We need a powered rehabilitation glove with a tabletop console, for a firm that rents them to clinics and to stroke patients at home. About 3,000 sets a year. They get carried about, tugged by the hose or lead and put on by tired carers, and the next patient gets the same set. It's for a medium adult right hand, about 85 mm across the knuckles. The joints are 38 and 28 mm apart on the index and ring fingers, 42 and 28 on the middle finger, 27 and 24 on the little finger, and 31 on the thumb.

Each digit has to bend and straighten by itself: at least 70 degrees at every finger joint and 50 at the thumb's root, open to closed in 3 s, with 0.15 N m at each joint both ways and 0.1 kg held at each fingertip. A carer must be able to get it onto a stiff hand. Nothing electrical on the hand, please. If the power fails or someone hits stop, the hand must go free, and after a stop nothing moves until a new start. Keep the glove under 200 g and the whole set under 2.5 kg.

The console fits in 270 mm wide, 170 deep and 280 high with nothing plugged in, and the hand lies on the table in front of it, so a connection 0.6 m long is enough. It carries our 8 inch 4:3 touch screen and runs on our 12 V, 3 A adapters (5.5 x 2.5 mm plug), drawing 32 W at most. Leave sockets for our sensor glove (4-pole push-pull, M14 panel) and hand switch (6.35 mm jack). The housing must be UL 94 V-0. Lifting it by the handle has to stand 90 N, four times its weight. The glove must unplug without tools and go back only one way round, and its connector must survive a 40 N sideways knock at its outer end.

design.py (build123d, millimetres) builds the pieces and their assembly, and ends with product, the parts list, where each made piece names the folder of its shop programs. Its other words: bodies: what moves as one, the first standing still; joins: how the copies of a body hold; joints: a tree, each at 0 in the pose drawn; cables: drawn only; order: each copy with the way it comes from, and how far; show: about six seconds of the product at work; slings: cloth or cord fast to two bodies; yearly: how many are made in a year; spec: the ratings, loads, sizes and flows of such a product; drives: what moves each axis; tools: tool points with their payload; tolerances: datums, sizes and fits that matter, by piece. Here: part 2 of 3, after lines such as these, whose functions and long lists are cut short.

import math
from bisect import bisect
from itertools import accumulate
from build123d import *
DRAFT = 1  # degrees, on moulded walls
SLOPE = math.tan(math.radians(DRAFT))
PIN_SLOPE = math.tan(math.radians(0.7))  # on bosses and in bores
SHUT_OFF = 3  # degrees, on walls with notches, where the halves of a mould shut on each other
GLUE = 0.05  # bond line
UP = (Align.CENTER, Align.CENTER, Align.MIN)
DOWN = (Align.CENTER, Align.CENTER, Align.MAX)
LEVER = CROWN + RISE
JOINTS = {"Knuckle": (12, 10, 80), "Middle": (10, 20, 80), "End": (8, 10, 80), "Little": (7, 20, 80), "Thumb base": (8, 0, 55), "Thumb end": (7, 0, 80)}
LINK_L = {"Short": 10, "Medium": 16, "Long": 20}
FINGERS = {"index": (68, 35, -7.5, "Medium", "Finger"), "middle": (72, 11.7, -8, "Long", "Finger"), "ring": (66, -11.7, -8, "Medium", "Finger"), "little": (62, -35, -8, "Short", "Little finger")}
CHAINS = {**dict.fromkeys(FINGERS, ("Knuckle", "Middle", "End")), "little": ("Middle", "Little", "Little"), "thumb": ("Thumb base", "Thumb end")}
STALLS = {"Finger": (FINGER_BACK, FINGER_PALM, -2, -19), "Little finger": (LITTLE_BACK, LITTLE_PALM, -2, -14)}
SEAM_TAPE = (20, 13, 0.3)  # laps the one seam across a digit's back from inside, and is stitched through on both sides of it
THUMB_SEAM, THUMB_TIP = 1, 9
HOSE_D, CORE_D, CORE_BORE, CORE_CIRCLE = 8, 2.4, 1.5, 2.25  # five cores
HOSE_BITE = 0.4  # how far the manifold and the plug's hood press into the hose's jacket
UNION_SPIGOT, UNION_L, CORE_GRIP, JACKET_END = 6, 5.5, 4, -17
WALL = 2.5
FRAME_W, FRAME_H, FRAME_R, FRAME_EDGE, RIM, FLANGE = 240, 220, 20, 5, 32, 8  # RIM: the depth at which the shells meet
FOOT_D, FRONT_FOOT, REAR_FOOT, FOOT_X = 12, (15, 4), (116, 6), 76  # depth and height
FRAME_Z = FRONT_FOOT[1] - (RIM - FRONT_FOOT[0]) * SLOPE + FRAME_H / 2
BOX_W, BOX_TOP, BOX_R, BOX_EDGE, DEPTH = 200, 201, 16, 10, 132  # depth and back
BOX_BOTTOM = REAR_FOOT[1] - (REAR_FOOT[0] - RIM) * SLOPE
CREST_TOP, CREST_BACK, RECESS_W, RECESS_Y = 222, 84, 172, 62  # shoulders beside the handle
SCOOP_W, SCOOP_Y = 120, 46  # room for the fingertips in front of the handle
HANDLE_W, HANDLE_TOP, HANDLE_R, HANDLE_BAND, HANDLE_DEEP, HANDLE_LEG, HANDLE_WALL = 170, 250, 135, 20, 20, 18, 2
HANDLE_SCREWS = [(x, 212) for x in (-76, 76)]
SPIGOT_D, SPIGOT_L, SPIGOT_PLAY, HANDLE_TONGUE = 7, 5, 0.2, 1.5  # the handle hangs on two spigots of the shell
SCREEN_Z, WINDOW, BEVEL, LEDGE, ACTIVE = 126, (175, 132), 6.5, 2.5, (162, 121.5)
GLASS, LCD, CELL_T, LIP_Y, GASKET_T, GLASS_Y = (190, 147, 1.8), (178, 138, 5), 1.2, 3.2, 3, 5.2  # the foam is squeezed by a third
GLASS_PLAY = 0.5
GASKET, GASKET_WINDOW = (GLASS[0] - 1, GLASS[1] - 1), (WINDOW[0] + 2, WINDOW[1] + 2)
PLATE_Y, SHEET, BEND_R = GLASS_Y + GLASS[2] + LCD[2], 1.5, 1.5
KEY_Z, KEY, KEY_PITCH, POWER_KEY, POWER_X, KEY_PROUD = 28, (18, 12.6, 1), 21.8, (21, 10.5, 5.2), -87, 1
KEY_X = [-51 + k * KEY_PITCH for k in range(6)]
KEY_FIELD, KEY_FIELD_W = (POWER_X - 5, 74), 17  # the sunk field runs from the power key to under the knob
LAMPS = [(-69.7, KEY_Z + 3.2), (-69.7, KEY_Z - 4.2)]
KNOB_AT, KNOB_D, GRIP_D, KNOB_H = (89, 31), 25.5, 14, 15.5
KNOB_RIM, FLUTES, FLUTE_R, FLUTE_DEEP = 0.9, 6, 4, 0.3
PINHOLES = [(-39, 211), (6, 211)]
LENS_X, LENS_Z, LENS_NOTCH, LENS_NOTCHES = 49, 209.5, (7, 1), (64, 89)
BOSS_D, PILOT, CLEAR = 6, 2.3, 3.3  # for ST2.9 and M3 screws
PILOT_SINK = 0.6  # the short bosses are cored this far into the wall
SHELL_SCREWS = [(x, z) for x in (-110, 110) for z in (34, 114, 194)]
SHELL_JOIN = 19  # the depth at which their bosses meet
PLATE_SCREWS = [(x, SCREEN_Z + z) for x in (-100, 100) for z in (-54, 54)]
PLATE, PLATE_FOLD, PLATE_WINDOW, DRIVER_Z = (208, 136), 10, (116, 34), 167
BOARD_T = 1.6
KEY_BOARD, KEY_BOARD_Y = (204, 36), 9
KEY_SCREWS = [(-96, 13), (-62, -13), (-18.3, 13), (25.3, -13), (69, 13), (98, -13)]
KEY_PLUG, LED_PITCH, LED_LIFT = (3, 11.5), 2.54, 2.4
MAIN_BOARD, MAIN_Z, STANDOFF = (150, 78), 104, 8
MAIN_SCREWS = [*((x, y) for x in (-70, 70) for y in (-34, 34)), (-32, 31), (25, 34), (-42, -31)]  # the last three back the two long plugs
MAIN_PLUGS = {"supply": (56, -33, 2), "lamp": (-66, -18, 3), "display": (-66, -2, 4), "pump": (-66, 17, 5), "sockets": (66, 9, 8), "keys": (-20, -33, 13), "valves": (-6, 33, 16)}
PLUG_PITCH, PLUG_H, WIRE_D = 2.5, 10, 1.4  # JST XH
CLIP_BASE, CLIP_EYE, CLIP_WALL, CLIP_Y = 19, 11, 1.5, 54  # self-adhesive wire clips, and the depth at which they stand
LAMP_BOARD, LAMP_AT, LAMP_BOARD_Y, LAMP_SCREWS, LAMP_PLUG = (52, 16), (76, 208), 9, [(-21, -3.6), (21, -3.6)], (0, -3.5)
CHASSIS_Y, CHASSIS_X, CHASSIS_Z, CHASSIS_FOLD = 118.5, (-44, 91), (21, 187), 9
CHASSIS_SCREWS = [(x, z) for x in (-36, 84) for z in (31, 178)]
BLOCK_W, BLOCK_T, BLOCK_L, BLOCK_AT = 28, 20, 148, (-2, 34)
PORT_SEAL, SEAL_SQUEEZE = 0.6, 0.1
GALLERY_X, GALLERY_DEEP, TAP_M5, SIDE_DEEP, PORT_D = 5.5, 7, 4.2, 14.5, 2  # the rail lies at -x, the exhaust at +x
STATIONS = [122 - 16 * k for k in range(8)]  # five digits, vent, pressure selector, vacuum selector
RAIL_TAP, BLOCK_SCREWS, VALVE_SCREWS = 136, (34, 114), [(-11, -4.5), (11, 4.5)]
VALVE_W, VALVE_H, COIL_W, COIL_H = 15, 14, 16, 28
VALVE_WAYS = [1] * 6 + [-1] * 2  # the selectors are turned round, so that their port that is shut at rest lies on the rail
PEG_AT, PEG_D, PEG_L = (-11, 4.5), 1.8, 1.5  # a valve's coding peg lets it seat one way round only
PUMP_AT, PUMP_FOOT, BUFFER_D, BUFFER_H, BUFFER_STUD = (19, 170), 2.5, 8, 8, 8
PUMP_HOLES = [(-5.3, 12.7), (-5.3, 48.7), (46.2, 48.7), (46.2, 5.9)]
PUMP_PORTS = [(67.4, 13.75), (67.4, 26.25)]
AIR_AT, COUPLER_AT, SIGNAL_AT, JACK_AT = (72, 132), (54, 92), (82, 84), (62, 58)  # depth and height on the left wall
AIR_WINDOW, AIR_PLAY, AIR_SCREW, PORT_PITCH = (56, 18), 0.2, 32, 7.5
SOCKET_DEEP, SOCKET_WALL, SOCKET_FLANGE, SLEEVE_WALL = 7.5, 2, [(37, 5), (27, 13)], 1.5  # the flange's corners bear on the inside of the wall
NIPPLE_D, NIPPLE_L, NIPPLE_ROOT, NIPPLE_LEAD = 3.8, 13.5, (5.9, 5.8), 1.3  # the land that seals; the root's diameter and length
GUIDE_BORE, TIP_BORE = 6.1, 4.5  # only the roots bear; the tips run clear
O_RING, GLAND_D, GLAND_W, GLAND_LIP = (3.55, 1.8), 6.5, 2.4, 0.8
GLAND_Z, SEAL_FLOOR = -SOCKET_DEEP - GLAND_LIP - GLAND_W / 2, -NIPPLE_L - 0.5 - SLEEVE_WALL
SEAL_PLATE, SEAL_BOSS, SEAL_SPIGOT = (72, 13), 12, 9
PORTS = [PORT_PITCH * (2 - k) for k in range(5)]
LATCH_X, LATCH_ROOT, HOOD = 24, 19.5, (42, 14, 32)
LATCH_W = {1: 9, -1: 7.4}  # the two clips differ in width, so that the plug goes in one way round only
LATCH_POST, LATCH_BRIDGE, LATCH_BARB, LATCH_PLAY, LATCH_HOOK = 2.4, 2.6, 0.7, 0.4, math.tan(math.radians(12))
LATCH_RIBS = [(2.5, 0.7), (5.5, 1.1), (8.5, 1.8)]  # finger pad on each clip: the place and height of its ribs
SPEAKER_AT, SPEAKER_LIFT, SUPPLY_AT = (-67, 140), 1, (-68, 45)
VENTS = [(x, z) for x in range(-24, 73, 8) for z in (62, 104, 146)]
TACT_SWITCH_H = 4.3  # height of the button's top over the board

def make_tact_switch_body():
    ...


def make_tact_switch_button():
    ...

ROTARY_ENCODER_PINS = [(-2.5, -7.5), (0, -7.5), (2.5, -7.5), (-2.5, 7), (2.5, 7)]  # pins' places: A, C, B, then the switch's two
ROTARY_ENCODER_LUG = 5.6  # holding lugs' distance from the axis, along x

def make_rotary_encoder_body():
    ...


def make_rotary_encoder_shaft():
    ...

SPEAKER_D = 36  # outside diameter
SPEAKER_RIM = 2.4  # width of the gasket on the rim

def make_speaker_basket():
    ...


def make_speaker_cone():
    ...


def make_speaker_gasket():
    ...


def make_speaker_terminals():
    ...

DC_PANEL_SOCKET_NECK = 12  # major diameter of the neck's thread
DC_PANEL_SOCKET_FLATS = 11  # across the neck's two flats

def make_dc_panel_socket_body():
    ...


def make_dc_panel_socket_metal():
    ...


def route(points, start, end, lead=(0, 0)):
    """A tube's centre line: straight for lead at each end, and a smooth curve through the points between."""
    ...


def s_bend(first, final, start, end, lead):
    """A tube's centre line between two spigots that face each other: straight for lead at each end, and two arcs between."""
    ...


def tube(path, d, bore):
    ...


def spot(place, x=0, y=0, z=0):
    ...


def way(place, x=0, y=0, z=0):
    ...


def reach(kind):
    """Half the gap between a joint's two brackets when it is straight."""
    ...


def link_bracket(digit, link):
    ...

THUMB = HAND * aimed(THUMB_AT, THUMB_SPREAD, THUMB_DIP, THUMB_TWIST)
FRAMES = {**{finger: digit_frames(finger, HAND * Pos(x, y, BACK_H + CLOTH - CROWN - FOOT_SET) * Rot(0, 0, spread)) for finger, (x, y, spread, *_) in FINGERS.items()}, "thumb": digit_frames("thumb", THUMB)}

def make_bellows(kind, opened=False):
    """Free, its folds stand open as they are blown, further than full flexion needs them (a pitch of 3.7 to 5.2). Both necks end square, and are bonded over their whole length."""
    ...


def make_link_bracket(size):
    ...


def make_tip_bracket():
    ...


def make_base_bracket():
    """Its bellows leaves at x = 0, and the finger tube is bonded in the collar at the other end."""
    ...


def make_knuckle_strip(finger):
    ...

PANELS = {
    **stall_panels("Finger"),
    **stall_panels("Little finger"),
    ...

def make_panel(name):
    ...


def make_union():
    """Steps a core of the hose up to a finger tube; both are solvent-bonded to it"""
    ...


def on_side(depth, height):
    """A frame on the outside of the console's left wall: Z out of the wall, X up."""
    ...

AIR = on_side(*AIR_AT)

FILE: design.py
def plug_bores(past=0):
    """The air ways of the plug: from the nipples' tips, and from the sockets for the cores."""
    bore = lambda x, d, long, way: Solid.make_cone(d / 2, d / 2 + long * PIN_SLOPE, long, Plane((x, 0, 2.5), z_dir=(0, 0, way)))
    return [bore(x, CORE_BORE, NIPPLE_L + 2.5 + past, -1) for x in PORTS], [bore(x, CORE_D + GLUE, CORE_GRIP + past, 1) for x in PORTS]


def make_plug_body():
    """Five plain nipples in a row, and a spring clip at each end; pinching the clips frees it."""
    inner, back, face, catch = HOOD[0] / 2 - 1.9, LATCH_X - 1.6, LATCH_X - 0.1, -WALL - LATCH_PLAY
    # Two pads meet the hood before a hard pinch overbends the clip; the barb is hooked, so that the air's push draws it in.
    pads = [point for z, gap in ((9, 0.4), (2, 0.9)) for point in ((back, z + 1.6), (HOOD[0] / 2 + gap, z + 0.6), (HOOD[0] / 2 + gap, z - 0.6), (back, z - 1.6))]
    ribs = [point for z, high in LATCH_RIBS for point in ((face, z), (face + high, z + 0.2), (face + high, z + 1), (face, z + 1.6))]
    clip = [(inner - LATCH_POST, 0), (inner, 0), (inner, LATCH_ROOT - LATCH_BRIDGE), (back, LATCH_ROOT - LATCH_BRIDGE), *pads, (back, -7), (back + 1, -7), (LATCH_X + LATCH_BARB, catch - 0.9),
            (LATCH_X + LATCH_BARB, catch + LATCH_BARB * LATCH_HOOK), (face, catch - 0.1 * LATCH_HOOK), *ribs, (face, LATCH_ROOT), (inner - LATCH_POST, LATCH_ROOT)]
    with BuildPart() as body:
        for side, wide in LATCH_W.items():
            with BuildSketch(Plane.XZ):
                Polygon(*[(side * x, z) for x, z in clip[::side]], align=None)
            extrude(amount=wide / 2, both=True, taper=0.6)
        with BuildSketch(Plane.YZ):
            half = HOOD[1] / 2 - 1.7
            Polygon((0, 0), (half, half * SLOPE), (half, 2 - half * SLOPE), (0, 2), (-half, 2 - half * SLOPE), (-half, half * SLOPE), align=None)
        extrude(amount=inner - 0.7, both=True)
        with BuildPart(mode=Mode.PRIVATE) as nipple:
            with BuildSketch(Plane.XZ):
                root, step, top = NIPPLE_ROOT[0] / 2, -NIPPLE_ROOT[1], 2.5 + CORE_GRIP
                land = [(NIPPLE_D / 2 + (z - GLAND_Z) * PIN_SLOPE, z) for z in (NIPPLE_LEAD - NIPPLE_L, step - 1)]
                Polygon((0, -NIPPLE_L), (NIPPLE_D / 2 - 0.3, -NIPPLE_L), *land, (root + step * PIN_SLOPE, step), (root + PIN_SLOPE, 1), (root, 1), (root, top), (0, top), align=None)
            revolve(axis=Axis.Z)
        with Locations(*[(x, 0) for x in PORTS]):
            add(nipple.part)
        for bores in plug_bores(1):
            add(bores, mode=Mode.SUBTRACT)
    return body.part


def hood_body(inset):
    """One half of the plug's hood; it lies open side down, and Y runs from the socket to the hose."""
    start = -2 if inset else 0.3
    with BuildPart() as half:
        with BuildSketch():
            with Locations((0, (HOOD[2] - inset + start) / 2)):
                Rectangle(HOOD[0] - 2 * inset, HOOD[2] - inset - start)
        extrude(amount=HOOD[1] / 2 - inset, taper=SHUT_OFF)
        if inset < 1:
            fillet(half.edges().group_by(Axis.Z)[-1].filter_by(Axis.Y), 2)
    return half.part


def make_plug_hood():
    with BuildPart() as hood:
        add(hood_body(0))
        with BuildSketch():  # grip ribs
            with Locations(*[(0, HOOD[2] - 1.4 - 3.1 * k) for k in range(4)]):
                Rectangle(HOOD[0] + 2.4, 1.6)
        extrude(amount=HOOD[1] / 2 + 1.2, taper=DRAFT)
        add(hood_body(1.5), mode=Mode.SUBTRACT)
        with Locations((0, LATCH_ROOT - LATCH_BRIDGE / 2, 0)):  # the clips pass through these notches, which lock the hood to the body
            Box(HOOD[0] + 2, LATCH_BRIDGE + 0.4, LATCH_W[1] + 0.4, mode=Mode.SUBTRACT)
        with Locations(Pos(0, HOOD[2], 0) * Rot(90, 0, 0)):
            Cylinder(HOSE_D / 2 - HOSE_BITE, 6, mode=Mode.SUBTRACT)
    return hood.part


def inward(z):
    """A plane of the air socket's frame that looks into the console."""
    return Plane((0, 0, z), x_dir=(1, 0, 0), z_dir=(0, 0, -1))


def make_air_socket():
    """Fills the window in the left wall from inside. Each sleeve ends in a lip, which enters its gland in the seal block, centres it and keeps the O-ring in."""
    (long, wide), ribs = (side - 2 * AIR_PLAY for side in AIR_WINDOW), SOCKET_DEEP - WALL
    with BuildPart() as socket:
        with BuildSketch(Plane.XY.offset(-WALL)):
            RectangleRounded(long, wide, 2)
        extrude(amount=WALL)
        with BuildSketch(inward(-WALL)) as flange:
            half = [*SOCKET_FLANGE, *((-x, y) for x, y in SOCKET_FLANGE[::-1])]
            Polygon(*half, *((-x, -y) for x, y in half), align=None)
            fillet(flange.vertices(), 3)
        extrude(amount=SOCKET_WALL)
        with BuildSketch(inward(-WALL)):
            RectangleRounded(long, wide, 3)
            Rectangle(2 * AIR_SCREW, SOCKET_WALL)
            with GridLocations(2 * AIR_SCREW, 1, 2, 1):
                Circle(BOSS_D / 2)
        extrude(amount=ribs, taper=DRAFT)
        with BuildSketch(inward(-WALL)):
            RectangleRounded(long - 2 * SOCKET_WALL, wide - 2 * SOCKET_WALL, 1)
        extrude(amount=ribs + 1, taper=-DRAFT, mode=Mode.SUBTRACT)
        with BuildSketch(inward(-WALL)):  # the sleeves, tied to the box by a rib each
            SlotCenterToCenter(PORTS[0] - PORTS[-1], GUIDE_BORE + 2 * SLEEVE_WALL)
            with Locations(*[(x, 0) for x in PORTS]):
                Rectangle(SLEEVE_WALL, wide - SOCKET_WALL)
        extrude(amount=ribs, taper=DRAFT)
        with Locations(*[(s * AIR_SCREW, 0, -WALL) for s in (-1, 1)]):
            Cone(CLEAR / 2 + ribs * PIN_SLOPE, CLEAR / 2, ribs, align=DOWN, mode=Mode.SUBTRACT)
        guide, step, lip = GUIDE_BORE / 2, -NIPPLE_ROOT[1] - 0.3, -SOCKET_DEEP - GLAND_LIP
        bore = turned([(0, lip), (TIP_BORE / 2, lip), (TIP_BORE / 2, step - 0.8), (guide + step * PIN_SLOPE, step), (guide - 0.5 * PIN_SLOPE, -0.5), (guide + 0.3, 0), (0, 0)])
        with Locations(*[(x, 0) for x in PORTS]):
            with Locations((0, 0, lip)):
                Cone(GLAND_D / 2 - 0.15, GLAND_D / 2 - 0.08, GLAND_LIP, align=UP)
            add(bore, mode=Mode.SUBTRACT)
        for side, wide in LATCH_W.items():  # a window for each clip, with the hooked seat of its barb
            seat = LATCH_BARB + 0.5
            window = [(LATCH_X - 3.2, 1), (LATCH_X - 3.2, -WALL - 0.1), (LATCH_X + seat, -WALL - 0.1), (LATCH_X + seat, seat * LATCH_HOOK - WALL), (LATCH_X, -WALL), (LATCH_X, 1)]
            with BuildSketch(Plane.XZ):
                Polygon(*[(side * x, z) for x, z in window[::side]], align=None)
            extrude(amount=wide / 2 + 0.3, both=True, mode=Mode.SUBTRACT)
    return socket.part


def make_seal_block():
    """The socket's two screws draw it onto the socket. Each gland is formed by one pin, without a parting line, and ends in a spigot for a 4 mm bore tube"""
    back, gland, span = -SOCKET_DEEP - SOCKET_WALL, GLAND_LIP + GLAND_W, PORTS[0] - PORTS[-1]
    with BuildPart() as block:
        with BuildSketch(inward(-SOCKET_DEEP)):
            SlotOverall(*SEAL_PLATE)
        extrude(amount=SOCKET_WALL)
        for bore, floor in ((GLAND_D, -SOCKET_DEEP - gland - SLEEVE_WALL), (TIP_BORE, SEAL_FLOOR)):
            with BuildSketch(inward(back)):
                SlotCenterToCenter(span, bore + 2 * SLEEVE_WALL)
            extrude(amount=back - floor, taper=DRAFT)
        with BuildSketch(inward(back)):  # a rib from boss to boss
            Rectangle(2 * AIR_SCREW, SLEEVE_WALL)
        extrude(amount=back - SEAL_FLOOR - 0.5, taper=DRAFT)
        with Locations(*[(s * AIR_SCREW, 0, -SOCKET_DEEP) for s in (-1, 1)]):
            Cone(BOSS_D / 2, BOSS_D / 2 + SEAL_BOSS * SLOPE, SEAL_BOSS, align=DOWN)
            Cone(PILOT / 2 + SEAL_BOSS * PIN_SLOPE, PILOT / 2, SEAL_BOSS, align=DOWN, mode=Mode.SUBTRACT)
        with Locations(*[(x, 0, SEAL_FLOOR) for x in PORTS]):
            Cone(2.05, 2.3, SEAL_SPIGOT, align=DOWN)
            with Locations((0, 0, SLEEVE_WALL)):
                Cone(1.2, 1.05, SEAL_SPIGOT + SLEEVE_WALL, align=DOWN, mode=Mode.SUBTRACT)
                Cone(TIP_BORE / 2 - 0.05, TIP_BORE / 2, GLAND_Z - SEAL_FLOOR - SLEEVE_WALL, align=UP, mode=Mode.SUBTRACT)
        with Locations(*[(x, 0, -SOCKET_DEEP) for x in PORTS]):
            Cone(GLAND_D / 2 - GLAND_W / 2 * PIN_SLOPE, GLAND_D / 2 + (gland - GLAND_W / 2) * PIN_SLOPE, gland, align=DOWN, mode=Mode.SUBTRACT)
    return block.part


# ---------------------------------------------------------------- the console's shells and controls


def ahead(depth, x=0, z=0):
    """A plane at a depth that looks at the user: its X and Y are the console's x and z."""
    return Plane((x, depth, z), x_dir=(1, 0, 0), z_dir=(0, -1, 0))


def behind(depth, x=0, z=0):
    """A plane at a depth that looks to the back: its X runs against the console's x."""
    return Plane((x, depth, z), x_dir=(-1, 0, 0), z_dir=(0, 1, 0))


def drafted(plane, wide, high, corner, length, edge=0, inset=0):
    """A rounded block that narrows away from its plane, with a round far edge; inset makes it smaller by a wall."""
    with BuildPart() as block:
        with BuildSketch(plane):
            RectangleRounded(wide - 2 * inset, high - 2 * inset, corner - inset)
        extrude(amount=length - inset, taper=DRAFT)
        if edge:
            fillet(block.faces().sort_by(Axis(plane.origin, plane.z_dir))[-1].edges(), edge - inset)
    return block.part


def boss(plane, length, d=BOSS_D):
    """A cored screw boss that stands on a wall; its root is sunk 0.5 into it."""
    with BuildPart(plane.offset(-0.5)) as post:
        taper = (length + 0.5) * PIN_SLOPE
        Cone(d / 2 + taper, d / 2, length + 0.5, align=UP)
        Cone(PILOT / 2 - taper / 2, PILOT / 2 + taper / 2, length + 0.5, align=UP, mode=Mode.SUBTRACT)
    return post.part


def frame_body(inset):
    return drafted(ahead(RIM, 0, FRAME_Z), FRAME_W, FRAME_H, FRAME_R, RIM, FRAME_EDGE, inset)


def face_outline(inset):
    """The flat of the front face, made smaller by inset."""
    inset += FRAME_EDGE + RIM * SLOPE
    with BuildSketch() as outline:
        with Locations((0, FRAME_Z)):
            RectangleRounded(FRAME_W - 2 * inset, FRAME_H - 2 * inset, FRAME_R - inset)
    return outline.sketch


def lens_outline(grow):
    with BuildSketch() as outline:
        with Locations((LENS_X + 60, LENS_Z + 15)):
            RectangleRounded(120 + 2 * grow, 30 + 2 * grow, 9 + grow)
        add(face_outline(2 - grow), mode=Mode.INTERSECT)
        fillet([v for v in outline.vertices() if v.X < LENS_X + 2 or v.Y < LENS_Z + 0.5 and v.X > 100], 0.8 + grow)
    return outline.sketch


BOARD_BOSSES = [*((x, KEY_Z + y, KEY_BOARD_Y) for x, y in KEY_SCREWS), *((LAMP_AT[0] + x, LAMP_AT[1] + y, LAMP_BOARD_Y) for x, y in LAMP_SCREWS)]


def make_front_frame():
    with BuildPart() as frame:
        add(frame_body(0))
        with BuildSketch(behind(RIM, 0, FRAME_Z)):  # tongue that locates the rear shell
            RectangleRounded(FRAME_W - WALL - 0.5, FRAME_H - WALL - 0.5, FRAME_R - WALL / 2 - 0.25)
            RectangleRounded(FRAME_W - 2 * WALL, FRAME_H - 2 * WALL, FRAME_R - WALL, mode=Mode.SUBTRACT)
        extrude(amount=2)
        add(frame_body(WALL), mode=Mode.SUBTRACT)
        # The window, with its bevel and the lip that the display's gasket lies on.
        with BuildSketch(behind(WALL, 0, SCREEN_Z)):
            Rectangle(GLASS[0] + 2 * GLASS_PLAY + 0.4, GLASS[1] + 2 * GLASS_PLAY + 0.4)
        extrude(amount=LIP_Y - WALL)
        with BuildSketch(ahead(0, 0, SCREEN_Z)):
            RectangleRounded(WINDOW[0] + 2 * BEVEL, WINDOW[1] + 2 * BEVEL, BEVEL + 0.6)
        with BuildSketch(ahead(LIP_Y - 1, 0, SCREEN_Z)):
            RectangleRounded(*WINDOW, 0.6)
        loft(mode=Mode.SUBTRACT)
        with BuildSketch(ahead(0, 0, SCREEN_Z)):
            RectangleRounded(*WINDOW, 0.6)
        extrude(amount=-2 * WALL, mode=Mode.SUBTRACT)
        with BuildSketch(behind(WALL, 0, SCREEN_Z)):  # ribs round the glass
            with GridLocations(GLASS[0] + 2 * GLASS_PLAY + 1.5, 60, 2, 2):
                Rectangle(1.5, 16)
            with GridLocations(60, GLASS[1] + 2 * GLASS_PLAY + 1.5, 2, 2):
                Rectangle(16, 1.5)
        extrude(amount=GLASS_Y + GLASS[2] - WALL, taper=DRAFT)
        # The seam line round the face, the ledge round the window's bevel, the shallow field of the keys, and the openings.
        with BuildSketch(ahead(0)):
            add(face_outline(0.4))
            add(face_outline(1.4), mode=Mode.SUBTRACT)
            with Locations((0, SCREEN_Z)):
                RectangleRounded(*(side + 2 * (BEVEL + LEDGE) for side in WINDOW), BEVEL + LEDGE + 0.6)
            with Locations((sum(KEY_FIELD) / 2, KEY_Z)):
                SlotCenterToCenter(KEY_FIELD[1] - KEY_FIELD[0], KEY_FIELD_W)
        extrude(amount=-0.4, mode=Mode.SUBTRACT)
        with BuildSketch(ahead(0)):
            with Locations(*[(x, KEY_Z) for x in KEY_X]):
                RectangleRounded(KEY[0] + 0.5, KEY[1] + 0.5, KEY[2] + 0.25)
            with Locations((POWER_X, KEY_Z)):
                SlotOverall(POWER_KEY[0] + 0.5, POWER_KEY[1] + 0.5)
            with Locations(*LAMPS):
                Circle(1.6)
            with Locations(*PINHOLES):
                Circle(0.65)
            with Locations(KNOB_AT):
                Circle(3.6)  # for the encoder's M7 bush
            add(lens_outline(0.2))
        extrude(amount=-WALL - 0.1, mode=Mode.SUBTRACT)
        # Bosses
        add([boss(behind(WALL, x, z), SHELL_JOIN - WALL) for x, z in SHELL_SCREWS])
        add([boss(behind(WALL, x, z), PLATE_Y - WALL) for x, z in PLATE_SCREWS])
        add([boss(behind(WALL, x, z), depth - WALL) for x, z, depth in BOARD_BOSSES])
        with Locations(*[ahead(WALL, x, z) for x, z, _ in BOARD_BOSSES]):
            Cylinder(PILOT / 2 - 0.1, PILOT_SINK, align=UP, mode=Mode.SUBTRACT)
        for x, z in SHELL_SCREWS:  # a rib ties each long boss to the side wall
            inner, outer = abs(x) + BOSS_D / 2 - 0.8, FRAME_W / 2 - WALL + 0.4
            with BuildSketch(behind(WALL - 0.3, math.copysign((inner + outer) / 2, x), z)):
                Rectangle(outer - inner, 1.5)
            extrude(amount=SHELL_JOIN - WALL - 3, taper=DRAFT / 2)
    return frame.part


def rear_body(inset):
    """A flange that closes the frame, the narrower box behind it, and the crest with its recess for the handle."""
    with BuildPart() as shell:
        add(drafted(behind(RIM, 0, CREST_TOP - 30), BOX_W, 60, 6, CREST_BACK - RIM, 4, inset))
        for wide, depth in ((RECESS_W, RECESS_Y), (SCOOP_W, SCOOP_Y)):
            with BuildSketch(behind(depth - inset, 0, BOX_TOP)):
                Rectangle(wide + 2 * inset, 80)
            extrude(amount=CREST_BACK, taper=-DRAFT, mode=Mode.SUBTRACT)
        add(drafted(behind(RIM, 0, (BOX_TOP + BOX_BOTTOM) / 2), BOX_W, BOX_TOP - BOX_BOTTOM, BOX_R, DEPTH - RIM, BOX_EDGE, inset))
        add(drafted(behind(RIM, 0, FRAME_Z), FRAME_W, FRAME_H, FRAME_R, FLANGE, FRAME_EDGE, inset))
    return shell.part


def side_openings(past=1):
    """What the side core takes out of the left wall, from past outside it to just inside."""
    with BuildPart() as pins:
        with BuildSketch(Plane.YZ.offset(-BOX_W / 2 - past)):
            with Locations(AIR_AT):
                RectangleRounded(AIR_WINDOW[1], AIR_WINDOW[0], 2.2)
            with Locations(*[(AIR_AT[0], AIR_AT[1] + s * AIR_SCREW) for s in (-1, 1)]):
                Circle(CLEAR / 2)
            for at, d in ((COUPLER_AT, 12.3), (SIGNAL_AT, 14.3), (JACK_AT, 9.8)):
                with Locations(at):
                    Circle(d / 2)
        extrude(amount=past + WALL + 1.5)
    return pins.part


def make_rear_shell():
    inner = DEPTH - WALL
    with BuildPart() as shell:
        add(rear_body(0))
        add(rear_body(WALL), mode=Mode.SUBTRACT)
        with BuildSketch(behind(RIM, 0, FRAME_Z)):  # rebate for the frame's tongue
            RectangleRounded(FRAME_W - WALL, FRAME_H - WALL, FRAME_R - WALL / 2)
        extrude(amount=2.2, mode=Mode.SUBTRACT)
        for x, z in SHELL_SCREWS:  # wells for the shell screws
            with Locations(ahead(RIM + FLANGE - WALL + 0.5, x, z)):
                Cone(5.1, 4.75, RIM + FLANGE - WALL + 0.5 - SHELL_JOIN, align=UP)
            with Locations(behind(SHELL_JOIN + 2, x, z)):
                Cone(3.1, 3.45, RIM + FLANGE - SHELL_JOIN, align=UP, mode=Mode.SUBTRACT)
                Cylinder(CLEAR / 2, 5, mode=Mode.SUBTRACT)
        add([boss(ahead(inner, x, z), inner - CHASSIS_Y - SHEET) for x, z in CHASSIS_SCREWS])
        with BuildSketch(ahead(inner, *SPEAKER_AT)):  # the speaker's seat
            Circle(SPEAKER_D / 2 + 1.75)
            Circle(SPEAKER_D / 2 + 0.25, mode=Mode.SUBTRACT)
        extrude(amount=2.8)
        with BuildSketch(ahead(inner, *SPEAKER_AT)):
            Circle(SPEAKER_D / 2 + 1)
            Circle(SPEAKER_D / 2 - SPEAKER_RIM, mode=Mode.SUBTRACT)
        extrude(amount=SPEAKER_LIFT)
        with BuildSketch(ahead(DEPTH + 1)):  # vents and speaker grille
            with Locations(*VENTS):
                SlotOverall(32, 2.6, rotation=90)
            for k in range(-2, 3):
                with Locations((SPEAKER_AT[0] + 5.5 * k, SPEAKER_AT[1])):
                    SlotOverall(28 - 2.5 * k * k, 2.6, rotation=90)
        extrude(amount=WALL + 1.2, mode=Mode.SUBTRACT)
        with BuildSketch(ahead(DEPTH + 1, *SUPPLY_AT)):  # the supply socket's hole has its two flats
            Circle(DC_PANEL_SOCKET_NECK / 2 + 0.15)
            Rectangle(2 * DC_PANEL_SOCKET_NECK, DC_PANEL_SOCKET_FLATS + 0.3, mode=Mode.INTERSECT)
        extrude(amount=WALL + 1.2, mode=Mode.SUBTRACT)
        with Locations(*[behind(RECESS_Y, x, z) for x, z in HANDLE_SCREWS]):
            Cone(SPIGOT_D / 2, SPIGOT_D / 2 - SPIGOT_L * SLOPE, SPIGOT_L, align=UP)
            with Locations((0, 0, SPIGOT_L)):
                Cone(CLEAR / 2, CLEAR / 2 + (SPIGOT_L + WALL) * SLOPE, SPIGOT_L + WALL + 0.5, align=DOWN, mode=Mode.SUBTRACT)
        add(side_openings(), mode=Mode.SUBTRACT)
    return shell.part


def handle_outline(inset):
    """An arch on two short legs, made smaller by inset."""
    centre, foot = HANDLE_TOP - HANDLE_R, BOX_TOP + 0.5 + inset
    outer, inner = HANDLE_W / 2 - inset, HANDLE_W / 2 - HANDLE_LEG + inset
    above, below = HANDLE_R - inset, HANDLE_R - HANDLE_BAND + inset
    shoulder, armpit = centre + math.sqrt(above ** 2 - outer ** 2), centre + math.sqrt(below ** 2 - inner ** 2)
    with BuildSketch() as side:
        with BuildLine():
            ThreePointArc((-outer, shoulder), (0, centre + above), (outer, shoulder))
            ThreePointArc((-inner, armpit), (0, centre + below), (inner, armpit))
            for s in (-1, 1):
                Polyline((s * outer, shoulder), (s * outer, foot), (s * inner, foot), (s * inner, armpit))
        make_face()
        fillet([v for v in side.vertices() if abs(v.Y - armpit) > 0.01], 4.5 - inset)
        fillet([v for v in side.vertices() if abs(v.Y - armpit) < 0.01], 3 + inset)
    return side.sketch


def handle_body(inset):
    """One half of the handle, lying on its joint face."""
    deep = HANDLE_DEEP / 2 - inset
    with BuildPart() as half:
        loft([handle_outline(inset), Pos(0, 0, deep) * handle_outline(inset + deep * SLOPE)], ruled=True)
        fillet(half.edges().group_by(Axis.Z)[-1], 3.5 - inset)
    return half.part


def make_handle(front):
    """The back half's tongue is bonded in the front half's rebate. The front half's sleeves go over the shell's spigots, and the screws draw the back half's bosses onto these."""
    deep, floor, bore = HANDLE_DEEP / 2, HANDLE_DEEP / 2 - HANDLE_WALL, (SPIGOT_D + SPIGOT_PLAY) / 2
    with BuildPart() as half:
        add(handle_body(0))
        add(handle_body(HANDLE_WALL), mode=Mode.SUBTRACT)
        if front:
            extrude(handle_outline(HANDLE_WALL / 2 - GLUE), amount=HANDLE_TONGUE + 0.2, dir=(0, 0, 1), mode=Mode.SUBTRACT)
            with Locations(*HANDLE_SCREWS):
                Cone(bore + 1.3, bore + 1.3 + floor * SLOPE, floor + 0.5, align=UP)
                Cone(bore + deep * PIN_SLOPE, bore, deep, align=UP, mode=Mode.SUBTRACT)
                with Locations((0, 0, deep)):
                    Cone(bore - 0.1, bore + 0.4, 0.5, align=DOWN, mode=Mode.SUBTRACT)
        else:
            extrude(handle_outline(HANDLE_WALL / 2 + GLUE), amount=HANDLE_TONGUE, dir=(0, 0, -1))
            extrude(handle_outline(HANDLE_WALL), amount=HANDLE_TONGUE, dir=(0, 0, -1), mode=Mode.SUBTRACT)
            add([boss(Plane((x, z, floor), z_dir=(0, 0, -1)), floor + deep - SPIGOT_L) for x, z in HANDLE_SCREWS])
    return half.part


def key_skirt(size, inset, web=None):
    """The hollow foot that a key stands on, made smaller by inset."""
    wide, high, corner = size
    with BuildPart() as skirt:
        with BuildSketch():
            RectangleRounded(wide + 3.2 - 2 * inset, high + 3.2 - 2 * inset, corner + 1.5 - inset)
        extrude(amount=KEY_BOARD_Y - WALL - (web or inset), taper=DRAFT)
    return skirt.part


def make_key(size):
    """A silicone key that stands on the key board; its thin web lets the cap press the switch."""
    seat, web = KEY_BOARD_Y - WALL, 0.6
    with BuildPart() as key:
        add(key_skirt(size, 0))
        add(key_skirt(size, 0.8, web), mode=Mode.SUBTRACT)
        with BuildSketch(Plane.XY.offset(seat)):
            RectangleRounded(*size)
        extrude(amount=WALL + KEY_PROUD)
        fillet(key.edges().group_by(Axis.Z)[-1], 0.8)
        with Locations((0, 0, seat)):  # the plunger ends just over the switch
            Cylinder(2, seat - TACT_SWITCH_H - 0.3, align=DOWN)
    return key.part

def make_knob():
    """A domed skirt with a rim, and a small fluted grip; it goes on a 6 mm shaft with a flat, 4.5 across."""
    r, grip = KNOB_D / 2, GRIP_D / 2
    with BuildPart() as knob:
        with BuildSketch(Plane.XZ) as half:
            with BuildLine():
                Polyline((0, KNOB_H), (grip - 0.3, KNOB_H), (grip, 6.5))
                RadiusArc((grip, 6.5), (r - KNOB_RIM, 2), 9)
                Polyline((r - KNOB_RIM, 2), (r - 0.05, 2), (r, 0), (r - 1.9, 0), (r - 1.95, 1.1))
                RadiusArc((r - 1.95, 1.1), (grip - 1.6, 5), -8)
                Polyline((grip - 1.6, 5), (grip - 1.8, 13), (4.2, 13), (4.05, 5), (0, 5), (0, KNOB_H))
            make_face()
            fillet(half.vertices().group_by(Axis.Y)[-1].sort_by(Axis.X)[-1], 2.5)
        revolve(axis=Axis.Z)
        with Locations((0, 0, 7)), PolarLocations(grip + FLUTE_R - FLUTE_DEEP, FLUTES, 180 / FLUTES):
            Cone(FLUTE_R, FLUTE_R + 0.4, KNOB_H - 7, align=UP, mode=Mode.SUBTRACT)
        with BuildSketch(Plane.XY.offset(5)):
            Circle(3.05)
            with Locations((0, 1.5 + 2)):
                Rectangle(8, 4, mode=Mode.SUBTRACT)
            with PolarLocations(3.35, 3, 210, 120, endpoint=True):  # three crush ribs press the shaft against the flat
                Circle(0.5, mode=Mode.SUBTRACT)
        extrude(amount=6.5, mode=Mode.SUBTRACT)
        with Locations((0, 0, 11.5)):
            Cone(1.3, 1.2, 2, align=UP, mode=Mode.SUBTRACT)
    return knob.part


def make_lens():
    with BuildPart() as lens:
        extrude(lens_outline(0), amount=WALL)
        top = lens.vertices().sort_by(Axis.Y)[-1].Y
        with Locations(*[(x, top) for x in LENS_NOTCHES]):  # two notches in its upper edge
            Box(LENS_NOTCH[0], 2 * LENS_NOTCH[1], WALL, align=UP, mode=Mode.SUBTRACT)
        extrude(lens_outline(1.2), amount=-1.2)
    return lens.part


def make_gasket():
    with BuildPart() as gasket:
        with BuildSketch():
            RectangleRounded(*GASKET, 1)
            RectangleRounded(*GASKET_WINDOW, 1, mode=Mode.SUBTRACT)
        extrude(amount=GASKET_T)
    return gasket.part


def channel(wide, high, fold, holes, window=None):
    """A plate on z = 0 with its two edges along X folded up to a height of fold; holes are (x, y, diameter)."""
    with BuildPart() as plate:
        with BuildSketch(Plane.YZ):
            with Locations((0, fold)):
                RectangleRounded(high, 2 * fold, BEND_R + SHEET)
                RectangleRounded(high - 2 * SHEET, 2 * fold - 2 * SHEET, BEND_R, mode=Mode.SUBTRACT)
            Rectangle(2 * high, 2 * fold, mode=Mode.INTERSECT)
        extrude(amount=wide / 2, both=True)
        with BuildSketch():
            for x, y, d in holes:
                with Locations((x, y)):
                    Circle(d / 2)
            if window:
                with Locations(window[:2]):
                    RectangleRounded(*window[2:], 3)
        extrude(amount=SHEET, mode=Mode.SUBTRACT)
    return plate.part


CHASSIS_MID = (sum(CHASSIS_X) / 2, sum(CHASSIS_Z) / 2)
CHASSIS_HOLES = [*CHASSIS_SCREWS, *((BLOCK_AT[0], BLOCK_AT[1] + y) for y in BLOCK_SCREWS), *((PUMP_AT[0] + v, PUMP_AT[1] - u) for u, v in PUMP_HOLES)]
# Folded aluminium, by the arguments of channel()
PLATES = {
    "Display plate": (*PLATE, PLATE_FOLD, [*((x, z - SCREEN_Z, 3.5) for x, z in PLATE_SCREWS), *((x, y + MAIN_Z - SCREEN_Z, 4.2) for x, y in MAIN_SCREWS)], (0, DRIVER_Z - SCREEN_Z, *PLATE_WINDOW)),
    "Chassis": (CHASSIS_X[1] - CHASSIS_X[0], CHASSIS_Z[1] - CHASSIS_Z[0], CHASSIS_FOLD, [(CHASSIS_MID[0] - x, z - CHASSIS_MID[1], 3.5) for x, z in CHASSIS_HOLES], (CHASSIS_MID[0] - 52, -14, 44, 36)),
}


def make_plate(name):
    return channel(*PLATES[name])


# Bare boards: size, screw holes, and the holes for the legs of lamps and encoder as x, y, width, length.
ENCODER_AT = (KNOB_AT[0], KNOB_AT[1] - KEY_Z)
KEY_LEGS = [*((x + s * LED_PITCH / 2, z - KEY_Z, 0.9, 0.9) for x, z in LAMPS for s in (-1, 1)), *((ENCODER_AT[0] + x, ENCODER_AT[1] + y, 1, 1) for x, y in ROTARY_ENCODER_PINS),
            *((ENCODER_AT[0] + s * ROTARY_ENCODER_LUG, ENCODER_AT[1], 1.6, 2.6) for s in (-1, 1))]
BOARDS = {"Main board": (MAIN_BOARD, MAIN_SCREWS, []), "Lamp board": (LAMP_BOARD, LAMP_SCREWS, []), "Key board": (KEY_BOARD, KEY_SCREWS, KEY_LEGS)}


def plug_turn(name):
    """The plugs at the main board's two ends stand along them."""
    return 90 if abs(MAIN_PLUGS[name][0]) > MAIN_BOARD[0] / 2 - 15 else 0


def make_board(name):
    size, screws, legs = BOARDS[name]
    with BuildPart() as board:
        with BuildSketch():
            RectangleRounded(*size, 2)
            with Locations(*screws):
                Circle(1.6, mode=Mode.SUBTRACT)
            for x, y, wide, long in legs:
                with Locations((x, y)):
                    Circle(wide / 2, mode=Mode.SUBTRACT) if long == wide else SlotOverall(long, wide, rotation=90, mode=Mode.SUBTRACT)
        extrude(amount=BOARD_T)
    return board.part


# ---------------------------------------------------------------- pneumatics

# The valve block's own frame: Y along it, the valves' face on z = 0, the chassis at z = -BLOCK_T.
BLOCK = Location(ahead(CHASSIS_Y - BLOCK_T, *BLOCK_AT))
PUMP = Location(Plane((PUMP_AT[0], CHASSIS_Y - BUFFER_H, PUMP_AT[1]), x_dir=(0, 0, -1), z_dir=(0, -1, 0)))
# Its holes by the face that they enter: mouth, drill, its depth, thread, its depth.
BLOCK_HOLES = {
    (0, 0, 1): [*(((x, y, 0), PORT_D, GALLERY_DEEP, 0, 0) for y, s in zip(STATIONS, VALVE_WAYS) for x in ((-GALLERY_X, GALLERY_X) if s < 0 else (-GALLERY_X,))),
                *(((s * PEG_AT[0], y + s * PEG_AT[1], 0), PORT_D, PEG_L + 1, 0, 0) for y, s in zip(STATIONS, VALVE_WAYS)),
                *(((0, y, 0), PORT_D, SIDE_DEEP, 0, 0) for y in STATIONS), *(((x, y + dy, 0), 2.05, 6.5, 2.5, 5) for y in STATIONS for x, dy in VALVE_SCREWS), ((-GALLERY_X, RAIL_TAP, 0), TAP_M5, 10, 5, 8.5)],
    (-1, 0, 0): [*(((-BLOCK_W / 2, y, -SIDE_DEEP), TAP_M5, BLOCK_W / 2 + 1, 5, 6) for y in STATIONS[:6]), ((-BLOCK_W / 2, RAIL_TAP, -GALLERY_DEEP), TAP_M5, BLOCK_W / 2 - GALLERY_X, 5, 5.5)],
    (1, 0, 0): [((BLOCK_W / 2, y, -SIDE_DEEP), TAP_M5, BLOCK_W / 2 + 1, 5, 6) for y in STATIONS[6:]],
    (0, 0, -1): [((0, y, -BLOCK_T), 2.5, 7.5, 3, 6) for y in BLOCK_SCREWS],
    (0, -1, 0): [((x, 0, -GALLERY_DEEP), 0, 0, 5, 6) for x in (-GALLERY_X, GALLERY_X)],
    (0, 1, 0): [((x, BLOCK_L, -GALLERY_DEEP), 0, 0, 5, 6) for x in (-GALLERY_X, GALLERY_X)],
}


def make_valve_block():
    """An extruded bar with two galleries, rail and exhaust, that is drilled for eight valves"""
    with BuildPart() as block:
        with BuildSketch(Plane.XZ):
            with Locations((0, -BLOCK_T / 2)):
                Rectangle(BLOCK_W, BLOCK_T)
            with Locations((-GALLERY_X, -GALLERY_DEEP), (GALLERY_X, -GALLERY_DEEP)):
                Circle(TAP_M5 / 2, mode=Mode.SUBTRACT)
        extrude(amount=-BLOCK_L)
        for face, holes in BLOCK_HOLES.items():
            for mouth, drill, deep, thread, tapped in holes:
                with Locations(Plane(mouth, z_dir=face)):
                    if drill:
                        Cylinder(drill / 2, deep, align=DOWN, mode=Mode.SUBTRACT)
                        with Locations((0, 0, -deep)):
                            Cone(0, drill / 2, drill / 2 / math.tan(math.radians(70)), align=DOWN, mode=Mode.SUBTRACT)
                    if thread:
                        Cylinder(thread / 2, tapped, align=DOWN, mode=Mode.SUBTRACT)
    return block.part


def port(face, index):
    """A frame on the seal of one of the block's ports, with Z out of it."""
    return BLOCK * Location(Plane(BLOCK_HOLES[face][index][0], z_dir=face)) * Pos(0, 0, PORT_SEAL)


def station(k):
    return BLOCK * Location(Plane((0, STATIONS[k], 0), x_dir=(VALVE_WAYS[k], 0, 0), z_dir=(0, 0, 1)))


# ---------------------------------------------------------------- bought parts


def turned(outline):
    """The solid that a closed outline of (radius, z) sweeps round Z."""
    with BuildPart() as part:
        with BuildSketch(Plane.XZ):
            Polygon(*outline, align=None)
        revolve(axis=Axis.Z)
    return part.part


def with_hexagon(outline, flats, z, high, bore=0):
    with BuildPart() as part:
        with BuildSketch(Plane.XY.offset(z)):
            RegularPolygon(flats / 2, 6, major_radius=False)
        extrude(amount=high)
        if outline:
            add(turned(outline))
        if bore:
            Cylinder(bore / 2, 80, mode=Mode.SUBTRACT)
    return part.part


def make_screw(d, length, head, high, point=0):
    """A pan head screw with a cross recess; point is the length of a tapping screw's tip."""
    with BuildPart() as screw:
        add(turned([(0, -length), (d / 10 if point else 0.38 * d, -length), (d / 2, (point or 0.12 * d) - length), (d / 2, 0), (head / 2, 0), (head / 2, high / 2), (head / 3.1, high), (0, high)]))
        with BuildSketch(Plane.XY.offset(high)):
            Rectangle(0.5 * head, 0.12 * head)
            Rectangle(0.12 * head, 0.5 * head)
        extrude(amount=-0.55 * high, mode=Mode.SUBTRACT)
    return screw.part


def make_cap_screw(d, length, head, key):
    with BuildPart() as screw:
        Cylinder(d / 2, length, align=DOWN)
        Cylinder(head / 2, d, align=UP)
        with BuildSketch(Plane.XY.offset(d)):
            RegularPolygon(key / 2, 6, major_radius=False)
        extrude(amount=-d / 2, mode=Mode.SUBTRACT)
    return screw.part


M5_STUB = [(0, -4.5), (2.1, -4.5), (2.5, -4), (2.5, 0)]
BARB_TIP, SENSOR_L = 18, 24


def make_barb(hose):
    r = hose / 2
    return with_hexagon([*M5_STUB, (r, 0.1), (r, 6.8), *(p for k in range(3) for p in ((r + 0.4, 6.8 + 3.73 * k), (r - 0.1, 10.53 + 3.73 * k))), (0, BARB_TIP)], 8, 0, 4, min(2.5, hose - 1))


def make_port_seal():
    return turned([(2.5, 0), (4, 0), (4, -PORT_SEAL - SEAL_SQUEEZE), (2.5, -PORT_SEAL - SEAL_SQUEEZE)])


def make_silencer():
    return with_hexagon([*M5_STUB, (3.6, 0.1), (3.6, 3), (2.8, 12), (0, 12)], 8, 0, 3)


def make_relief_valve():
    return with_hexagon([*M5_STUB, (3.8, 0.1), (3.8, 12), (4.4, 12), (4.4, 16), (0, 16)], 8, 0, 5)


def make_blank_plug():
    return with_hexagon([*M5_STUB, (0, 0)], 8, 0, 3)


def make_valve_body():
    """At rest its middle port is open to the port at -x; the coil switches it to the port at +x."""
    with BuildPart() as valve:
        Box(BLOCK_W, VALVE_W, VALVE_H, align=UP)
        fillet(valve.edges().filter_by(Axis.Z), 1)
        with Locations(PEG_AT):
            Cylinder(PEG_D / 2, PEG_L, align=DOWN)
        with Locations(*VALVE_SCREWS):
            Cylinder(1.35, VALVE_H, align=UP, mode=Mode.SUBTRACT)
        with Locations(*[(x, 0) for x in (-GALLERY_X, 0, GALLERY_X)]):
            Cylinder(PORT_D / 2, 6, align=UP, mode=Mode.SUBTRACT)
        with Locations((-GALLERY_X / 2, 0, 6)):
            Box(GALLERY_X + 3, 3, 3, mode=Mode.SUBTRACT)
    return valve.part


def make_valve_coil():
    with BuildPart() as coil:
        Box(COIL_W, VALVE_W, COIL_H, align=UP)
        fillet(coil.edges().filter_by(Axis.Z), 3)
        with Locations((0, 0, COIL_H)):
            Box(7, 6, 3, align=UP)  # where the leads leave
    return coil.part


def make_pump_head():
    """Crankcase, diaphragm head, ports and foot; X runs along the motor and the foot lies on z = 0."""
    with BuildPart() as pump:
        with BuildSketch():
            Polygon((0, 7), (29, 7), (29, 46), (40, 46), (40, 72), (0, 72), align=None)
        extrude(amount=40)
        with BuildSketch():
            with Locations(*[(-3, y) for _, y in PUMP_HOLES[:2]]):
                RectangleRounded(12.6, 11.4, 2.5)
            with Locations((39, 27.4)):
                RectangleRounded(26, 54.8, 2.5)
            with Locations(*PUMP_HOLES):
                Circle(CLEAR / 2, mode=Mode.SUBTRACT)
        extrude(amount=PUMP_FOOT)
        with BuildSketch(Plane.XZ.offset(-72)):  # grooves in the cover
            with Locations((22, 20)), GridLocations(1, 5, 1, 5):
                SlotOverall(26, 2)
        extrude(amount=1, mode=Mode.SUBTRACT)
        with Locations(*[Plane((40, y, z), z_dir=(1, 0, 0)) for y, z in PUMP_PORTS]):
            add(turned([(0, 0), (3.25, 0), (3.25, 7), (2.75, 12), (0, 12)]))
            Cylinder(1.75, 24, mode=Mode.SUBTRACT)
    return pump.part


def make_pump_motor():
    with BuildPart() as motor:
        add(turned([(0, 0), (17.2, 0), (17.2, 4), (18.75, 4), (18.75, 38), (17.9, 38), (17.9, 57), (6.5, 57), (6.5, 60), (0, 60)]))
        with Locations((0, -14, 57), (0, 14, 57)):
            Box(4, 0.5, 6, align=UP)
    return motor.part


def make_buffer():
    with BuildPart() as buffer:
        Cylinder(BUFFER_D / 2, BUFFER_H, align=DOWN)
        with Locations((0, 0, -BUFFER_H / 2)):
            Cylinder(1.5, BUFFER_H + 2 * BUFFER_STUD)
    return buffer.part


def make_lock_nut():
    return with_hexagon([(0, 2), (2.6, 2), (2.6, 3.4), (2.2, 4), (0, 4)], 5.5, 0, 2.4, 3)


def make_cable_tie(tube_d):
    """Drawn tight round a tube on its spigot, with the head toward +X and the tail cut off."""
    r = tube_d / 2 - 0.1
    with BuildPart() as tie:
        Cylinder(r + 1, 2.5)
        with Locations((r + 1.8, 0)):
            Box(3.6, 5, 4.7)
        Cylinder(r, 6, mode=Mode.SUBTRACT)
    return tie.part


def make_pane(wide, high, thick):
    with BuildPart() as pane:
        Box(wide, high, thick, align=UP)
    return pane.part


def make_display_module():
    """The backlight and its black frame, in which the liquid crystal cell lies."""
    with BuildPart() as module:
        Box(*LCD, align=UP)
        Box(ACTIVE[0] + 2.2, ACTIVE[1] + 2.2, CELL_T, align=UP, mode=Mode.SUBTRACT)
    return module.part


def make_display_driver():
    with BuildPart() as driver:
        Box(PLATE_WINDOW[0] - 4, PLATE_WINDOW[1] - 4, 2.6, align=UP)
        for x, size in ((-20, (16, 16, 4)), (8, (10, 20, 3.8)), (44, (12.4, 5.8, 9))):  # processor, memory, socket
            with Locations((x, 0)):
                Box(*size, align=UP)
    return driver.part


def make_header(poles):
    """A JST XH header with its keyed plug in it."""
    with BuildPart() as header:
        Box((poles - 1) * PLUG_PITCH + 4.9, 5.75, 7, align=UP)
        Box((poles - 1) * PLUG_PITCH + 3.2, 4.1, PLUG_H, align=UP)
    return header.part


def make_pressure_sensor():
    return with_hexagon([*M5_STUB, (4, 0), (4, SENSOR_L - 2), (3, SENSOR_L - 2), (3, SENSOR_L), (0, SENSOR_L)], 10, SENSOR_L - 8, 5)


def make_wire_clip():
    """Wires are pressed in through the slit in its top, and run along X."""
    with BuildPart() as clip:
        with BuildSketch():
            RectangleRounded(CLIP_BASE, CLIP_BASE, 2)
        extrude(amount=CLIP_WALL)
        with BuildSketch(Plane.YZ):
            with Locations((0, CLIP_WALL + CLIP_EYE / 2)):
                RectangleRounded(CLIP_EYE + 2 * CLIP_WALL, CLIP_EYE + 2 * CLIP_WALL, 1 + CLIP_WALL)
                RectangleRounded(CLIP_EYE, CLIP_EYE, 1, mode=Mode.SUBTRACT)
                Rectangle(0.6, CLIP_EYE, align=(Align.CENTER, Align.MIN), mode=Mode.SUBTRACT)
        extrude(amount=2, both=True)
    return clip.part


def make_led():
    with BuildPart() as led:
        add(turned([(0, 0), (1.9, 0), (1.9, 1), (1.5, 1), (1.5, 3.66), (1.1, 4.7), (0.15, 5.16), (0, 5.16)]))
        with GridLocations(LED_PITCH, 1, 2, 1):
            Box(0.5, 0.5, 4, align=DOWN)
    return led.part


def make_panel_socket(flange, proud, thread, deep, bore, reach_in, tail):
    """A round socket whose flange lies on the panel at z = 0; tail is the diameter and length of its tags or spigot."""
    return turned([(bore / 2, proud), (flange / 2 - 0.5, proud), (flange / 2, proud - 0.5), (flange / 2, 0), (thread / 2, 0), (thread / 2, -deep), (tail[0] / 2, -deep),
                   (tail[0] / 2, -deep - tail[1]), (0, -deep - tail[1]), (0, -reach_in), (bore / 2, -reach_in)])


COUPLER_BORE, COUPLER_LATCH = 7, [(-8.8, 12), (11.5, 12), (11.5, 6), (10.7, 6), (10.7, 11.2), (-8, 11.2), (-8, 9), (-8.8, 9)]


def make_coupler_latch():
    """The steel slide that holds a hose's insert, folded back to a thumb pad above and a stop below."""
    with BuildPart() as latch:
        with BuildSketch(Plane.XZ):
            Polygon(*COUPLER_LATCH, align=None)
        extrude(amount=5, both=True)
        Cylinder(COUPLER_BORE / 2, 30, mode=Mode.SUBTRACT)
    return latch.part


def make_air_coupler():
    with BuildPart() as coupler:
        add(make_panel_socket(16, 14, 12, 14, COUPLER_BORE, 2, (4.4, 10)))
        add(turned([(6.8, 3), (8, 3), (8, 8), (6.8, 8)]), mode=Mode.SUBTRACT)  # the neck behind its head
        add(make_coupler_latch(), mode=Mode.SUBTRACT)
    return coupler.part


def make_jack():
    with BuildPart() as jack:
        Box(16, 19, 25, align=DOWN)
        chamfer(jack.edges().filter_by(Axis.Z), 1)
        Cylinder(4.75, 6, align=UP)
        Cylinder(3.225, 46, mode=Mode.SUBTRACT)  # for a 6.35 mm plug
        with Locations((0, -6, -25), (0, 6, -25)):
            Box(2, 0.5, 6, align=DOWN)
    return jack.part


def make_nut(flats, high, thread):
    return with_hexagon(None, flats, 0, high, thread)


def make_standoff():
    return turned([(1.5, 0), (2.1, 0), (2.1, STANDOFF), (1.5, STANDOFF)])


def make_o_ring():
    with BuildPart() as ring:
        Torus(sum(O_RING) / 2, O_RING[1] / 2)
    return ring.part


def make_foot(high):
    return turned([(0, 0), (FOOT_D / 2, 0), (FOOT_D / 2 - 0.95, -high), (0, -high)])


MAIN = Location(behind(PLATE_Y + STANDOFF, 0, MAIN_Z))
KEYS = Location(ahead(KEY_BOARD_Y + BOARD_T, 0, KEY_Z))
LAMP = Location(ahead(LAMP_BOARD_Y + BOARD_T, *LAMP_AT))
SENSOR = port((0, 0, 1), -1)
# The air tubes in the console: the frames of their two spigots with the start and the tip of each, the points between, outside and bore.
AIR_TUBES = {
    **{f"Digit {k + 1} tube": ((port((-1, 0, 0), k), 5, BARB_TIP), (AIR * Pos(PORTS[k], 0, SEAL_FLOOR) * Rot(180, 0, 0), 1, SEAL_SPIGOT), [], 6, 4) for k in range(5)},
    "Pressure tube": ((port((1, 0, 0), 0), 5, BARB_TIP), (PUMP * Location(Plane((40, *PUMP_PORTS[0]), z_dir=(1, 0, 0))), 1, 12), [(72, 106, 72)], 9, 6),
    "Suction tube": ((port((1, 0, 0), 1), 5, BARB_TIP), (PUMP * Location(Plane((40, *PUMP_PORTS[1]), z_dir=(1, 0, 0))), 1, 12), [(72, 96, 55), (86, 85, 88)], 9, 6),
    "Coupler tube": ((port((-1, 0, 0), -1), 5, BARB_TIP), (on_side(*COUPLER_AT) * Rot(180, 0, 0), 15, 24), [(-59, 88, 171), (-54, 55, 160), (-50, 52, 112)], 6, 4),
}


def make_air_tube(name):
    (a, a0, a1), (b, b0, b1), between, d, bore = AIR_TUBES[name]
    first, final, ends = spot(a, z=a0), spot(b, z=b0), (way(a, z=1), way(b, z=-1), (a1 - a0, b1 - b0))
    return tube(route([first, *between, final], *ends) if between else s_bend(first, final, *ends), d, bore)


# ---------------------------------------------------------------- where the copies stand

DIGITS = list(FRAMES)
HANDLE_Y = RECESS_Y + HANDLE_DEEP / 2
COUPLER, SIGNAL, JACK = (on_side(*at) for at in (COUPLER_AT, SIGNAL_AT, JACK_AT))
SUPPLY, KNOB, SPEAKER = Location(behind(DEPTH, *SUPPLY_AT)), Location(ahead(WALL, *KNOB_AT)), Location(behind(DEPTH - WALL - SPEAKER_LIFT, *SPEAKER_AT))
MOTOR = PUMP * Pos(29, 26.4, 21.3) * Rot(0, 90, 0)
DRIVER = Location(behind(PLATE_Y, 0, DRIVER_Z))
OVER = Rot(180, 0, 0)
# What is screwed into the valve block, by face and port.
FITTINGS = {"Barb": [((-1, 0, 0), k) for k in (0, 1, 2, 3, 4, -1)], "Pressure sensor": [((0, 0, 1), -1)], "Pump barb": [((1, 0, 0), 0), ((1, 0, 0), 1)], "Silencer": [((-1, 0, 0), 5), ((0, -1, 0), 1)],
            "Relief valve": [((0, -1, 0), 0)], "Blanking plug": [((0, 1, 0), 0), ((0, 1, 0), 1)]}
HEADERS = {name: MAIN * Pos(x, y, BOARD_T) * Rot(0, 0, plug_turn(name)) for name, (x, y, _) in MAIN_PLUGS.items()}
KEY_HEADER, LAMP_HEADER = KEYS * Pos(*KEY_PLUG) * OVER, LAMP * Pos(*LAMP_PLUG) * OVER
# The wire clips in the rear shell: two on its floor and one on its right wall
CLIP_IN = WALL + (CLIP_Y - RIM) * SLOPE
CLIPS = [*(Location(Plane((s * 46, CLIP_Y, BOX_BOTTOM + CLIP_IN), x_dir=(s, 0, 0), z_dir=(0, -SLOPE, 1))) for s in (-1, 1)),
           Location(Plane((BOX_W / 2 - CLIP_IN, CLIP_Y, 70), x_dir=(0, 0, 1), z_dir=(-1, -SLOPE, 0)))]


def bellows_links(kind):
    """The links that the bellows of a kind move."""
    return [(digit, link) for digit in DIGITS for link, own in enumerate(CHAINS[digit], 1) if own == kind]


def bracket_links(size):
    return [(digit, link) for digit in DIGITS for link in range(1, len(CHAINS[digit])) if link_bracket(digit, link) == size]


def fingers_with(size):
    """The fingers that have a first bracket, or a stall, of this size."""
    return [finger for finger in FINGERS if size in FINGERS[finger]]


def bellows_places(kind):
    return [FRAMES[digit][link] * Rot(0, -JOINTS[kind][1], 0) * Pos(-reach(kind), 0, LEVER) for digit, link in bellows_links(kind)]


def stall_place(digit):
    return THUMB * Pos(0, 0, THUMB_SEAM) if digit == "thumb" else FRAMES[digit][2] * Pos(0, 0, STALLS[FINGERS[digit][4]][2])


def bracket_place(digit, link):
    return FRAMES[digit][link] * Pos(reach(CHAINS[digit][link - 1]), 0, LEVER)


def tie_places(tube_d):
    """A tie on each end of the air tubes of one size, its head in the clear; those on the seal block are staggered."""
    for k, (name, (*ends, _, d, _)) in enumerate(AIR_TUBES.items()):
        for (frame, start, tip), stagger in zip(ends, (0, 1.75 * (-1) ** k if name.startswith("Digit") else 0)) if d == tube_d else ():
            along = way(frame, z=1)
            beside = Vector(0, 0, along.X) if abs(along.X) > 0.5 else Vector(0, along.Z, -along.Y)
            yield Location(Plane(spot(frame, z=(start + tip) / 2 + stagger), x_dir=along.cross(beside), z_dir=along))


def key_place(x):
    return Location(ahead(KEY_BOARD_Y, x, KEY_Z))


if __name__ == "__main__":
    panel = {name: make_panel(name) for name in PANELS}
    bellows = {kind: make_bellows(kind) for kind in JOINTS}
    bracket = {size: make_link_bracket(size) for size in LINK_L}
    base_bracket, tip_bracket, strip, union, hood, o_ring = make_base_bracket(), make_tip_bracket(), make_knuckle_strip("index"), make_union(), make_plug_hood(), make_o_ring()
    key, switch, button, led, standoff, buffer = make_key(KEY), make_tact_switch_body(), make_tact_switch_button(), make_led(), make_standoff(), make_buffer()
    valve, coil, barb, wide_barb, silencer, blank_plug = make_valve_body(), make_valve_coil(), make_barb(4), make_barb(6), make_silencer(), make_blank_plug()
    header = {name: make_header(poles) for name, (_, _, poles) in MAIN_PLUGS.items()}
    tapping = {length: make_screw(2.9, length, 5.5, 2.4, 2.3) for length in (8, 9.5, 13, 19)}
    small_screw, pan_screw, cap_screw = make_screw(2.2, 6.5, 4.2, 1.83, 1.76), make_screw(3, 6, 5.6, 2.4), make_cap_screw(2.5, 18, 4.5, 2)
    lock_nut, wire_clip, tie = make_lock_nut(), make_wire_clip(), {d: make_cable_tie(d) for d in (6, 9)}
    front_foot, rear_foot, port_seal, seam_tape = make_foot(FRONT_FOOT[1]), make_foot(REAR_FOOT[1]), make_port_seal(), make_pane(*SEAM_TAPE)
    pockets = [stall_place(finger) for finger in fingers_with("Finger")]
    little_cloth, thumb_cloth, inside = stall_place("little"), stall_place("thumb"), Pos(0, 0, -WALL) * OVER

    assembly = Compound(children=[
        Location() * make_front_frame(),  # Front frame-1
        Location() * make_rear_shell(),  # Rear shell-1
        Location(ahead(HANDLE_Y)) * make_handle(True),  # Handle front-1
        Location(behind(HANDLE_Y)) * make_handle(False),  # Handle back-1
        *[Location(ahead(RECESS_Y - WALL, x, z)) * tapping[19] for x, z in HANDLE_SCREWS],  # Handle screw
        *[Location(behind(SHELL_JOIN + 2, x, z)) * tapping[13] for x, z in SHELL_SCREWS],  # Shell screw
        *[Pos(s * FOOT_X, *FRONT_FOOT) * front_foot for s in (-1, 1)],  # Front foot
        *[Pos(s * FOOT_X, *REAR_FOOT) * rear_foot for s in (-1, 1)],  # Rear foot
        Location(ahead(WALL)) * make_lens(),  # Lamp lens-1
        Location(behind(LIP_Y, 0, SCREEN_Z)) * make_gasket(),  # Display gasket-1
        Location(behind(GLASS_Y, 0, SCREEN_Z)) * make_pane(*GLASS),  # Touch glass-1
        Location(behind(GLASS_Y + GLASS[2], 0, SCREEN_Z)) * make_pane(*ACTIVE, CELL_T),  # Screen-1
        Location(behind(GLASS_Y + GLASS[2], 0, SCREEN_Z)) * make_display_module(),  # Display module-1
        DRIVER * make_display_driver(),  # Display driver-1
        Location(behind(PLATE_Y, 0, SCREEN_Z)) * make_plate("Display plate"),  # Display plate-1
        *[Location(behind(PLATE_Y + SHEET, x, z)) * tapping[9.5] for x, z in PLATE_SCREWS],  # Plate screw
        *[MAIN * Pos(x, y, -STANDOFF) * standoff for x, y in MAIN_SCREWS],  # Standoff
        MAIN * make_board("Main board"),  # Main board-1
        *[MAIN * Pos(x, y, BOARD_T) * pan_screw for x, y in MAIN_SCREWS],  # Main board screw
        HEADERS["supply"] * header["supply"],  # Supply plug-1
        *[place * header["lamp"] for place in (HEADERS["lamp"], LAMP_HEADER)],  # Lamp plug
        HEADERS["display"] * header["display"],  # Display plug-1
        HEADERS["pump"] * header["pump"],  # Pump plug-1
        HEADERS["sockets"] * header["sockets"],  # Sockets plug-1
        *[place * header["keys"] for place in (HEADERS["keys"], KEY_HEADER)],  # Keys plug
        HEADERS["valves"] * header["valves"],  # Valves plug-1
        *[place * wire_clip for place in CLIPS],  # Wire clip
        key_place(POWER_X) * make_key(POWER_KEY),  # Power key-1
        key_place(KEY_X[0]) * key,  # Menu key-1
        *[key_place(x) * key for x in KEY_X[1:5]],  # Blue key
        key_place(KEY_X[5]) * key,  # Info key-1
        KEYS * make_board("Key board"),  # Key board-1
        *[key_place(x) * switch for x in (POWER_X, *KEY_X)],  # Key switch
        *[key_place(x) * button for x in (POWER_X, *KEY_X)],  # Key switch button
        *[Location(ahead(KEY_BOARD_Y - LED_LIFT, x, z)) * led for x, z in LAMPS],  # Lamp
        *[KEYS * Pos(x, y) * OVER * tapping[8] for x, y in KEY_SCREWS],  # Key board screw
        KNOB * make_rotary_encoder_body(),  # Encoder-1
        KNOB * make_rotary_encoder_shaft(),  # Encoder shaft-1
        KNOB * Pos(0, 0, WALL) * make_nut(10, 2, 7),  # Encoder nut-1
        KNOB * Pos(0, 0, WALL + 1) * make_knob(),  # Knob-1
        LAMP * make_board("Lamp board"),  # Lamp board-1
        *[LAMP * Pos(x, y) * OVER * tapping[8] for x, y in LAMP_SCREWS],  # Lamp board screw
        SPEAKER * make_speaker_basket(),  # Loudspeaker-1
        SPEAKER * make_speaker_cone(),  # Loudspeaker cone-1
        SPEAKER * make_speaker_gasket(),  # Loudspeaker gasket-1
        SPEAKER * make_speaker_terminals(),  # Loudspeaker terminals-1
        SUPPLY * make_dc_panel_socket_body(),  # Supply socket-1
        SUPPLY * make_dc_panel_socket_metal(),  # Supply socket contacts-1
